Our utility customers keep asking for replacement disc insulators, the kind that link into a string and hang the conductor from the tower arm. We buy them in today and I want our own. Plan on 500,000 a year, at a factory cost of about 6 dollars each. They get swapped one at a time in strings that are already up, so each has to be 254 mm across and add 146 mm to the string, as class 52-3 does. The joints are IEC 60120 size 16 with the form B socket. The ball has a shank of 15.8 to 17 mm and a head 31.8 to 33.3 mm across and 12.1 to 13.4 mm high. The socket has a neck slot of 19.2 to 20.8 mm and an entry 17 to 18.6 mm high; inside it is at least 34.5 mm wide and 25 mm high.

Each one works at 11 kV, 50 Hz, and carries up to 33.5 kN in service, which is also the proof pull every unit gets. We'll sell it as 70 kN failing load. I need at least 292 mm of creepage, flashover no lower than 80 kV dry and 50 kV wet, and no puncture below 110 kV, so that an overvoltage goes round it and not through it. Keep it under 5.5 kg, because people carry these up towers.

The joints must swing with the wind and must never come apart when the string goes slack. A lineman should still be able to free one from the side with an ordinary hand tool, pushing with something between 25 and 250 N. It lives outdoors for 30 years, from -30 to +50 °C, with nothing but an occasional wash.

# The design

**What has to fit into 146 mm**

Two cases govern the strength: 33.5 kN for decades, and 70 kN once, at failure. The electrical side wants a long surface and a thick wall between the two metal ends. All of it must fit in 146 mm of string. I count heights from the underside of the unit's own ball.

For the insulating body I weigh toughened glass against porcelain. Glass needs an even wall for tempering, and I expect a thick head with thin ribs below it. Porcelain accepts that mix, and ceramic grit can be fused to it with the glaze to give cement a key. I take porcelain, which is strong in compression and poor in tension.

The simplest layout is a solid porcelain core with a metal cap cemented on each end, but it puts the core in tension. It also doesn't fit. My upper cap needs a bell 57 mm deep and its rim ends at 72 mm. The top of the next unit's cap stands at 22 mm. That leaves 50 mm for a second bell.

So one metal end goes inside the porcelain and the other outside. A pin sits in a hollow head and a cap encloses that head. The pull crosses the porcelain slantwise, from the pin outward to the cap's rim, and mostly squeezes it.

**Making cement work as a wedge**

A straight 16.3 mm shank buried 47 mm deep has about 2,400 mm² of surface. At 70 kN that is 29 MPa of shear, too much to ask of a mortar bond. I flare the pin's head instead, from 16.3 to 27 mm over 17 mm of length, a half angle of about 17.5 degrees. It then presses the mortar against the wall of the hole.

The cone's projected area is about 364 mm², so 33.5 kN gives 92 MPa without friction. With friction of 0.3 it is 92 / (1 + 0.3/0.315) = 47 MPa, and with 0.15 it is 62 MPa. I specify mortar of 80 MPa. The cap mirrors this with an inward lip, 39.5 mm in radius below a 42.5 mm bell. Its 773 mm² sees 43 MPa at 33.5 kN, even with no friction.

The porcelain head is 36.5 mm in radius and the hole 16.5 mm, which leaves 20 mm of wall. At 110 kV that averages 5.5 kV/mm. The roof is also 20 mm thick, and generous corner radii leave 22 mm across the corner. Bands of grit about 0.75 mm proud key both cement joints. The head still passes the lip with just over 2 mm to spare all round.

Steel must not press on the porcelain roof as it warms. A 3 mm cork disc lies between them, and the domed pin head beds 1.1 mm into it.

**Surface length under a fixed diameter**

With a smooth underside, the path from cap to pin is only about 240 mm. Three ribs bring it to about 320 mm. Their tips sit higher than the shed's rim, so the grooves between them are sheltered from rain. The shortest way through air is about 64 mm over the shed, 43 mm round its edge and 108 mm across to the ball, some 215 mm in all.

The shell is pressed from plastic clay in a die under a rotating tool, then trimmed, dried, glazed, gritted and fired. This suits half a million round parts. It asks for one axis, ribs that taper 7 degrees a side and large radii. Firing can move sizes by 3%, or 1.1 mm on the head's radius, and the cement joint takes that up, though an oversize head leaves only about 1 mm at the cap's lip.

**A socket that lets go only when asked**

The neck slot is 20.2 mm wide, the entry 17.5 mm high and the inside 35.5 mm wide and 25.5 mm high. The ball comes in low from the side, then rises into a domed seat. A 45 degree ramp in the mouth's roof guides it up. Once seated, it leaves 12.9 mm free beneath it. Anything that fills enough of that gap locks the joint.

A split pin through the back would do, but its eye stands out behind the cap. I choose a W-shaped spring clip, worked from the mouth where the lineman already has his hands. Its strip is 7.9 mm high. A slack ball resting on it reaches 7.9 + 12.6 = 20.5 mm, which is 3 mm above the entry. The 5.5 mm strip of a form A clip would leave only 0.6 mm, so spares must be the tall kind.

A screwdriver drives the clip back 37 mm through a 19 mm throat in the rear slot. Humps on its legs make that take effort. Hooked ends stop it going forward and two wide loops stop it falling out behind. It is half-hard 304 strip, 1.5 mm thick, bent on a multi-slide.

**Metal at six dollars a unit**

The cap has a T-slot, an undercut lip and a rear slot. Forging can't form those, and milling them half a million times would sink the cost target. I sand-cast it in ductile iron, on its side and parted through the axis, with cores for bell and socket. Mass keeps the bell at about 4.3 mm at its thinnest, where the pull is only 28 MPa at 33.5 kN (1,210 mm²). Doubling that wall would add about 0.4 kg, and the pull doesn't need it. The wedge's hoop tension has still to be worked out. The metal goes into the rim bead, which resists the wedge, and into the socket.

Turning the pin from 32.4 mm bar would cut away nearly two thirds of the steel. I forge it in C45 from a thinner bar, upset at both ends and struck to size. Cap and pin are hot-dip galvanised, and bitumen covers the zinc where it meets cement. I buy no finished parts, only stock such as bar, strip, cork sheet and cement.

**Putting it together upside down**

The cap is dosed with mortar and the shell's head sunk into it. The hole is dosed next, and the pin goes in with the cork already stuck to its head. A jig holds alignment and the 146 mm spacing. After vibrating and steam curing come the pull and flashover tests. The clip goes in last through the mouth, ends first, and a 45 degree funnel closes its legs. Both cement faces look down in service, so they drain.

**Check against the brief**

- Diameter 254 mm: met as a nominal size. A 3% firing scatter would be 7.6 mm, so fired discs must be gauged.
- Spacing 146 mm: met, set by the jig.
- Ball and socket sizes: met as nominal sizes. The sockets are used as cast, so they must be gauged after galvanising.
- 33.5 kN: the shank carries 161 MPa (209 mm²), about half of yield. At the foot of the mouth and the back of the neck slot I estimate local peaks of 320 to 330 MPa, just over the iron's 310 MPa. The proof pull may settle them, but service can repeat that load, so this stays open: a fatigue sum must show before release whether either place needs more metal or a larger round. The pin's cement bears 47 to 62 MPa for decades, so its creep must be worked out too. To be tested.
- 70 kN: to be tested. The shank reaches 335 MPa, so it yields but should not break. The cap's two notches, already at yield at 33.5 kN, will yield further. The pin's cement would see 98 to 130 MPa, above its plain strength, and depends on being confined. This is the joint I trust least: its confined strength must be calculated before release, and the pin's head widened if that falls short.
- Creepage 292 mm: met, about 320 mm, and 310 mm if firing shrinks it 3%.
- 11 kV duty, flashover and puncture: to be tested.
- Mass under 5.5 kg: met, 4.8 kg.
- Swing: nearly 5 degrees fully on the seat, and an estimated 10 degrees in all. To be tested.
- Staying coupled when slack: met, with 3 mm of overlap (1.4 mm with the smallest ball and tallest entry allowed), provided the clip is pushed home. Nothing returns it by itself.
- Release from the side at 25 to 250 N: I estimate 56 to 146 N, depending on friction. To be tested. On coupling, the ball meets the driven-back clip 4.4 mm short of centre, and a pull has to seat it.
- 30 years at -30 to +50 °C: to be tested in heat cycles under load. Zinc loss and cement growth over that time aren't worked out yet.
- Six dollars at 500,000 a year: not costed, so not shown. Material, labour and scrap must be priced first. The as-cast socket, the forged pin and the cemented joints serve it.

design.py (build123d, millimetres) builds the pieces and their assembly, and ends with product, the parts list, where each made piece names the folder of its shop programs. Its other words: bodies: what moves as one, the first standing still; joins: how the copies of a body hold; joints: a tree, each at 0 in the pose drawn; holds_by: the pair that keeps a setting, or hand, or load; stops: copies that meet at the end of a range; followers: pushed along until they touch; order: each copy with the way it comes from, and how far; show: about six seconds of the product at work; stands: false if it is held, hung or bolted down; mounted: what a wall, door or bench holds; part_of: the larger machine; in_place: wound, tied or threaded where it sits; limbs: a latch, tab or flap that bends as part of its piece; carries: the load of its use; yearly: how many are made in a year; spec: the ratings, loads, sizes and flows of such a product; tools: tool points with their payload; unit: two parts of one bought reducer or screw.

FILE: design.py
"""Porcelain cap-and-pin suspension insulator, class 52-3. Heights count from the underside of the ball."""
from math import radians, sqrt, tan

from build123d import *

DISC_R, SPACING = 127, 146

# Ball, in the middle of its gauge once galvanised
SHANK_D, BALL_D, BALL_H = 16.3, 32.4, 12.6
SEAT_R, CROWN_R, BALL_EDGE = 23, 50, 3

# Socket, IEC 60120 size 16 B (entry 17 to 18.6, inside 25 and up), with room for zinc; its mouth faces +x
NECK_W, ROOM_W, ENTRY_H, ROOM_H = 20.2, 35.5, 17.5, 25.5
NECK_FLARE, FLARE_H, FLARE_ROUND = 9, ROOM_H + 2, 6
FLOOR_ROUND = 4.5  # eases the notch at the foot of the side walls
ENTRY_X, RAMP = 15.5, 3.5  # foot and rise of the 45 degree ramp from the entry to the seat
FLOOR = SPACING + BALL_H - ROOM_H
SLOT_W, SLOT_H, SLOT_X, SLOT_NOSE = 19, 9.5, -23, 1.9  # throat of the rear slot
FLANK_IN, FLANK_OUT, POCKET_W = 45, 90, 33  # funnel and pocket for the clip's loops

# Cap
CAP_FOOT, CAP_TOP = 72, 168
BEAD_R, BEAD_Z, BEAD_ROUND = 50.5, 75.5, 2.5
BELL_R, SHOULDER_R, SHOULDER_Z, SHOULDER_ROUND = 47, 46, 116, 8
DOME = [(38, 129, 30), (0, 156)]  # radius, height, rounding
# The socket's horseshoe at foot and top: height, half width, back, front, rounding
SOCKET = [(SHOULDER_Z, 29, -29.5, 23.5, 21), (CAP_TOP, 26, -24.5, 22.5, 24)]
BROW_R, SOCKET_EDGE, SOCKET_BLEND, MOUTH_EDGE = 15, 7.5, 11, 1
WALL, LIP_R, LIP_H, LIP_ROUND, ROOF_R, ROOF_ROUND = 4.5, 39.5, 14, 5, 41, 24

# Shell; its glaze is not drawn
RIM_Z, RIM_W = 19, 8
SHED = [(80, 63, 250), (121, 49, 24), (DISC_R, 26, 15)]  # radius, height, rounding
SHED_ROOT, ROOT_ROUND = 70, 3
RIBS = [(97, 21), (71, 26), (45, 34)]  # radius and height of each tip
GROOVES = [37, 44, 48]  # height of the groove outside each rib
RIB_W, RIB_DRAFT, GROOVE_ROUND = 7, 7, 6
HEAD_R, HEAD_ROUND, PORCELAIN, CEMENT_GAP = 36.5, 21, 20, 3
HEAD_TOP = FLOOR - WALL - CEMENT_GAP
HOLE_R, HOLE_TOP = HEAD_R - PORCELAIN, HEAD_TOP - PORCELAIN
HOLE_MOUTH, HOLE_ROUND, CEMENT_FACE = 50, 6, 57
GRIT, GRIT_PITCH, GRIT_ROUND = 0.9, 4, 1.5  # two bands of grit, fired on to the smooth walls, are drawn as ripples

# Pin and cushion
CORK_D, CORK_T = 20, 3
CORK_Z = HOLE_TOP - CORK_T
PIN_TOP = CORK_Z + 1.1  # the domed head beds into the cork
PIN_HEAD_D, PIN_HEAD_H, PIN_LAND = 27, 22, 5

# W clip of half-hard strip for socket 16 B, after IEC 60372
STRIP_T, STRIP_W, BEND_R, EYE_R, LOOP_R = 1.5, 7.9, 2, 4, 3.75
CLIP_HALF = {  # from the middle to one end: each bend's inside radius, turn (left is positive) and the flat after it
    "eye": (EYE_R, -90, 24),  # a screwdriver, put in from the mouth between the loops, drives the clip back by it
    "loop": (LOOP_R, 225, 4.1),  # even squeezed together, the two are wider than the throat
    "waist": (BEND_R, -51, 31),  # rests in the throat when driven back
    "hump": (BEND_R, 51, 2.3),  # holds it in the locked place
    "neck": (BEND_R, -135, 2),  # the end hooks behind the throat
}
CLIP_Z, LEG_SWING = FLOOR + (SLOT_H - STRIP_W) / 2, 7


def sag(radius, across):
    """How far a sphere falls away at this distance from its axis."""
    return radius - sqrt(radius**2 - across**2)


SEAT_RISE = sag(SEAT_R, SHANK_D / 2)


def outline(*corners):
    """A polygon through (x, y) or (x, y, rounding)."""
    with BuildSketch() as shape:
        with BuildLine():
            Polyline(*[corner[:2] for corner in corners], close=True)
        make_face()
        for x, y, *rounding in corners:
            if rounding:
                fillet(shape.vertices().sort_by_distance((x, y, 0))[0], *rounding)
    return shape.sketch


def turned(*corners):
    """An outline of (radius, height, rounding), revolved about z."""
    with BuildPart() as body:
        with BuildSketch(Plane.XZ):
            add(outline(*corners))
        revolve(axis=Axis.Z)
    return body.part


def sand_band(radius, proud, low, high):
    steps = 2 * int((high - low) / GRIT_PITCH)
    return [(radius + proud * (i % 2), low + i * GRIT_PITCH / 2, GRIT_ROUND) for i in range(steps + 1)]


def make_shell():
    lean, tip_round = tan(radians(RIB_DRAFT)), RIB_W / 2
    underside = [
        (DISC_R, RIM_Z, RIM_W / 2), (DISC_R - RIM_W, RIM_Z, RIM_W / 2),
        (DISC_R - RIM_W - 2 * lean * (GROOVES[0] - RIM_Z), GROOVES[0], GROOVE_ROUND),
    ]
    for (radius, tip), outer, inner in zip(RIBS, GROOVES, GROOVES[1:] + [HOLE_MOUTH]):
        underside += [
            (radius + RIB_W / 2 + lean * (outer - tip), outer, GROOVE_ROUND),
            (radius + RIB_W / 2, tip, tip_round),
            (radius - RIB_W / 2, tip, tip_round),
            (radius - RIB_W / 2 - lean * (inner - tip), inner, GROOVE_ROUND),
        ]
    return turned(
        (0, HEAD_TOP), (HEAD_R, HEAD_TOP, HEAD_ROUND),
        *reversed(sand_band(HEAD_R, GRIT, BEAD_Z, HEAD_TOP - HEAD_ROUND)),
        (HEAD_R, SHED_ROOT, ROOT_ROUND), *SHED, *underside, (HOLE_R, HOLE_MOUTH, HOLE_ROUND),
        *sand_band(HOLE_R, -GRIT, CEMENT_FACE + 2, HOLE_TOP - HOLE_ROUND),
        (HOLE_R, HOLE_TOP, HOLE_ROUND), (0, HOLE_TOP),
    )


def socket_section(height):
    """The T-slot: a room under spherical lips, and the neck slot above it, flared so that the pin can tilt."""
    rise = CAP_TOP - FLOOR - ROOM_H
    neck = [(NECK_W / 2, 0), (NECK_W / 2, FLARE_H, FLARE_ROUND),
            (NECK_W / 2 + rise * tan(radians(NECK_FLARE)), FLARE_H + rise)]
    with BuildSketch() as section:
        Rectangle(ROOM_W, 2 * height, align=(Align.CENTER, Align.MIN))
        with Locations((0, height / 2 + SEAT_RISE - SEAT_R)):
            SlotCenterToCenter(height, 2 * SEAT_R, rotation=90, mode=Mode.INTERSECT)
        fillet(section.vertices().filter_by(lambda v: abs(v.X) > NECK_W / 2 and v.Y > 1), BALL_EDGE)
        fillet(section.vertices().group_by(Axis.Y)[0], FLOOR_ROUND)
        add(outline(*neck, *[(-x, *rest) for x, *rest in reversed(neck)]))
        # The lips are rounded to clear the fillet under the ball's shank
        fillet([section.vertices().sort_by_distance((side * NECK_W / 2, height - 1, 0))[0] for side in (1, -1)], BALL_EDGE)
    return section.sketch


def cap_outside():
    with BuildPart() as body:
        for height, half, back, front, rounding in SOCKET:
            with BuildSketch(Plane.XY.offset(height)):
                add(outline((front, -half), (front, half), (back, half, rounding), (back, -half, rounding)))
        loft(ruled=True)
        fillet(body.edges().group_by(Axis.Z)[-1].sort_by(Axis.X)[-1], BROW_R)
        fillet(body.edges().group_by(Axis.Z)[-1].sort_by(Axis.X)[0], SOCKET_EDGE)
        add(turned(
            (0, CAP_FOOT), (BELL_R, CAP_FOOT, BEAD_ROUND), (BEAD_R, BEAD_Z, BEAD_ROUND),
            (BELL_R, 2 * BEAD_Z - CAP_FOOT, BEAD_ROUND),
            (SHOULDER_R, SHOULDER_Z, SHOULDER_ROUND), *DOME,
        ))
        fillet(body.edges(Select.NEW), SOCKET_BLEND)
    return body.part


def bell_room():
    """The inside of the bell turns in at the rim, as a lip under the cement"""
    roof = FLOOR - WALL
    return turned(
        (0, CAP_FOOT), (LIP_R, CAP_FOOT), (LIP_R, BEAD_Z, LIP_ROUND), (BELL_R - WALL, CAP_FOOT + LIP_H, LIP_ROUND),
        (ROOF_R, roof, ROOF_ROUND), (0, roof),
    )


def socket_room():
    with BuildPart() as room:
        with BuildSketch(Plane.XZ.shift_origin((0, 0, FLOOR))):
            add(socket_section(ROOM_H))
            split(bisect_by=Plane.YZ)
        revolve(axis=Axis.Z)
        # Mouth: the low entry ends in a ramp, up which a pull draws the ball into its seat
        for x, rise in ((0, RAMP), (ENTRY_X - RAMP, RAMP), (ENTRY_X, 0), (BELL_R, 0)):
            with BuildSketch(Plane.YZ.shift_origin((0, 0, FLOOR)).offset(x)):
                add(socket_section(ENTRY_H + rise))
        loft(ruled=True)
        # Rear slot: two rounded noses make the throat that holds the clip
        with BuildSketch(Plane.XY.offset(FLOOR)):
            Rectangle(BELL_R, POCKET_W, align=(Align.MAX, Align.CENTER))
            with BuildLine():
                nose = CenterArc((SLOT_X, SLOT_W / 2 + SLOT_NOSE), SLOT_NOSE, 270 - FLANK_OUT, FLANK_OUT + FLANK_IN)
                Polyline(nose @ 1, nose @ 1 + (nose % 1) * SLOT_W, nose @ 0 - (nose % 0) * SLOT_W, nose @ 0)
            mirror(make_face(mode=Mode.SUBTRACT), Plane.XZ, mode=Mode.SUBTRACT)
        extrude(amount=SLOT_H)
    return room.part


def make_cap():
    with BuildPart() as cap:
        add(cap_outside())
        add(socket_room(), mode=Mode.SUBTRACT)
        fillet(cap.edges(Select.NEW).filter_by_position(Axis.X, -ROOM_W / 2, BELL_R), MOUTH_EDGE)
        add(bell_room(), mode=Mode.SUBTRACT)
    return cap.part


def make_pin():
    ball, shank, head = BALL_D / 2, SHANK_D / 2, PIN_HEAD_D / 2
    with BuildPart() as pin:
        with BuildSketch(Plane.XZ) as half:
            with BuildLine():
                crown = RadiusArc((0, 0), (ball, sag(CROWN_R, ball)), -CROWN_R)
                seat = RadiusArc((ball, BALL_H + SEAT_RISE - sag(SEAT_R, ball)), (shank, BALL_H), -SEAT_R)
                top = RadiusArc((head, PIN_TOP - sag(CROWN_R, head)), (0, PIN_TOP), -CROWN_R)
                Line(crown @ 1, seat @ 0)
                Polyline(seat @ 1, (shank, PIN_TOP - PIN_HEAD_H), (head, PIN_TOP - PIN_LAND), top @ 0)
                Line(top @ 1, crown @ 0)
            make_face()
            fillet(half.vertices().filter_by(lambda corner: corner.X > 1), BALL_EDGE)
        revolve(axis=Axis.Z)
    return pin.part


def make_cushion():
    with BuildPart() as cushion:
        with BuildSketch():
            Circle(CORK_D / 2)
        extrude(amount=CORK_T)
    return cushion.part


# Both cements lie on the bitumen coat of the metal, which like the zinc is not drawn
def make_cap_cement():
    with BuildPart() as cement:
        add(bell_room())
        add(make_shell(), mode=Mode.SUBTRACT)
        Cylinder(HOLE_R + PORCELAIN / 2, 2 * HOLE_TOP, mode=Mode.SUBTRACT)
    return cement.part


def make_pin_cement():
    with BuildPart() as cement:
        with BuildSketch(Plane.XY.offset(CEMENT_FACE)):
            Circle(HOLE_R)
        extrude(amount=HOLE_TOP - CEMENT_FACE)
        add([make_shell(), make_pin(), Pos(0, 0, CORK_Z) * make_cushion()], mode=Mode.SUBTRACT)
    return cement.part


def clip_path():
    """Middle line of half the clip, its neck resting on the nose of the slot: arcs and flats in turn."""
    point, heading, path = Vector(), Vector(0, 1), []
    with BuildLine():
        for radius, turn, flat in CLIP_HALF.values():
            arc = JernArc(point, heading, radius + STRIP_T / 2, turn)
            heading = arc % 1
            point = arc @ 1 + heading * flat
            path += [arc.edge(), Line(arc @ 1, point).edge()]
    return [Pos(SLOT_X - path[-2].arc_center.X, 0) * edge for edge in path]


def make_clip():
    with BuildPart() as clip:
        with BuildSketch():
            trace(clip_path(), STRIP_T)
            mirror(about=Plane.XZ)
        extrude(amount=STRIP_W)
    return clip.part


if __name__ == "__main__":
    assembly = Compound(children=[
        Location() * make_shell(),  # Shell-1
        Location() * make_cap(),  # Cap-1
        Location() * make_pin(),  # Ball pin-1
        Location((0, 0, CORK_Z)) * make_cushion(),  # Cushion-1
        Location() * make_cap_cement(),  # Cap cement-1
        Location() * make_pin_cement(),  # Pin cement-1
        Location((0, 0, CLIP_Z)) * make_clip(),  # W clip-1
    ])

LOOP, WAIST = (arc.arc_center for arc in clip_path()[2:5:2])
CLIP_TRAVEL = round(WAIST.X - SLOT_X, 1)
LEGS = {"far leg": 1, "near leg": -1}
LEG_Y = LOOP.Y + LOOP_R + STRIP_T / 2

product = {
    "name": "Porcelain disc suspension insulator, class 52-3",
    "yearly": 500000,
    "pieces": {
        "Shell": {"folder": "shell", "material": "porcelain", "finish": "#42201d glaze"},
        "Cap": {"folder": "cap", "material": "ductile iron", "finish": "hot-dip zinc"},
        "Ball pin": {"folder": "ball_pin", "material": "steel C45", "finish": "hot-dip zinc"},
        "Cushion": {"folder": "cushion", "material": "cork", "finish": "cork"},
        "Cap cement": {"folder": "cap_cement", "material": "cement", "finish": "grey cement"},
        "Pin cement": {"folder": "pin_cement", "material": "cement", "finish": "grey cement"},
        "W clip": {"folder": "w_clip", "material": "stainless steel 304", "finish": "#a89a86 stainless steel"},
    },
    "bodies": {"unit": ["Shell-1"], "clip": ["W clip-1"]},
    # The cement holds as a wedge, pressed between the pin's cone, the sand bands and the cap's lip, not as glue
    "joins": [
        ["Cap cement-1", "Cap-1", "glue"], ["Cap cement-1", "Shell-1", "glue"],
        ["Pin cement-1", "Ball pin-1", "glue"], ["Pin cement-1", "Shell-1", "glue"],
        ["Cushion-1", "Ball pin-1", "glue"],
    ],
    "joints": [{"name": "unlock", "type": "slide", "on": "unit", "moves": "clip", "at": [0, 0, FLOOR], "axis": [-1, 0, 0],
                "range": [0, CLIP_TRAVEL], "holds_by": ["W clip-1", "Cap-1"]}],
    # Both legs stop it alike, by their hooked ends when locked and by their loops when driven back
    "stops": [{"joint": "unlock", "at": end, "between": ["near leg", "Cap-1"]} for end in (0, CLIP_TRAVEL)],
    # Each half of the clip bends all along, from the eye on, not about one point
    "limbs": [{"name": leg, "of": "W clip-1",
               "box": [[-BELL_R, side * LEG_Y - 7, -1], [LOOP.X, side * LEG_Y + 7, STRIP_W + 1]],
               "at": [LOOP.X, side * LEG_Y, STRIP_W / 2], "axis": [0, 0, side], "range": [0, LEG_SWING]}
              for leg, side in LEGS.items()],
    "followers": [{"joint": leg, "between": [leg, "Cap-1"], "toward": -1} for leg in LEGS],
    # Upside down in a jig: cap and pin hole are each dosed with mortar, and head and pin are sunk into it while it is wet
    "order": [
        {"put": ["Cap-1"]},
        {"put": ["Cap cement-1"], "in_place": "poured"},
        {"put": ["Shell-1"], "from": [0, 0, -1], "travel": 65},
        {"put": ["Pin cement-1"], "in_place": "poured"},
        {"group": "pin", "steps": [{"put": ["Ball pin-1"]}, {"put": ["Cushion-1"], "from": [0, 0, 1], "travel": 10}]},
        {"put": ["@pin"], "from": [0, 0, -1], "travel": 100},
        {"put": ["W clip-1"], "from": [1, 0, 0], "travel": 70},
    ],
    "show": [{"move": {"unlock": CLIP_TRAVEL}, "seconds": 3}, {"move": {"unlock": 0}, "seconds": 3}],
    "part_of": "insulator string of an overhead line",
    "stands": False,
    "mounted": ["Cap-1"],  # it hangs on the ball above, free to turn and tilt
    "carries": [{"on": ["Ball pin-1"], "newtons": 33500}],  # proof load and greatest working load
    "spec": {"size": [2 * DISC_R, 2 * DISC_R, CAP_TOP], "grams": 4800, "volts": 11000, "hz": 50,
             "bil_kv": 125,  # the class is rated by its critical impulse flashover, not by a withstand level
             "loads": [{"on": "Ball pin-1", "newtons": 70000, "way": [0, 0, -1]}],  # failing load as sold; the class asks 67 kN
             "swap": {"pull": [-1, 0, 0], "grip": "Cap-1", "release": "unlock", "live": False, "tools": True},
             "mates": [["Ball pin-1", "ball 16"], ["Cap-1", "socket 16"]]},  # form B: the same ball as form A, but the 7.9 clip
}
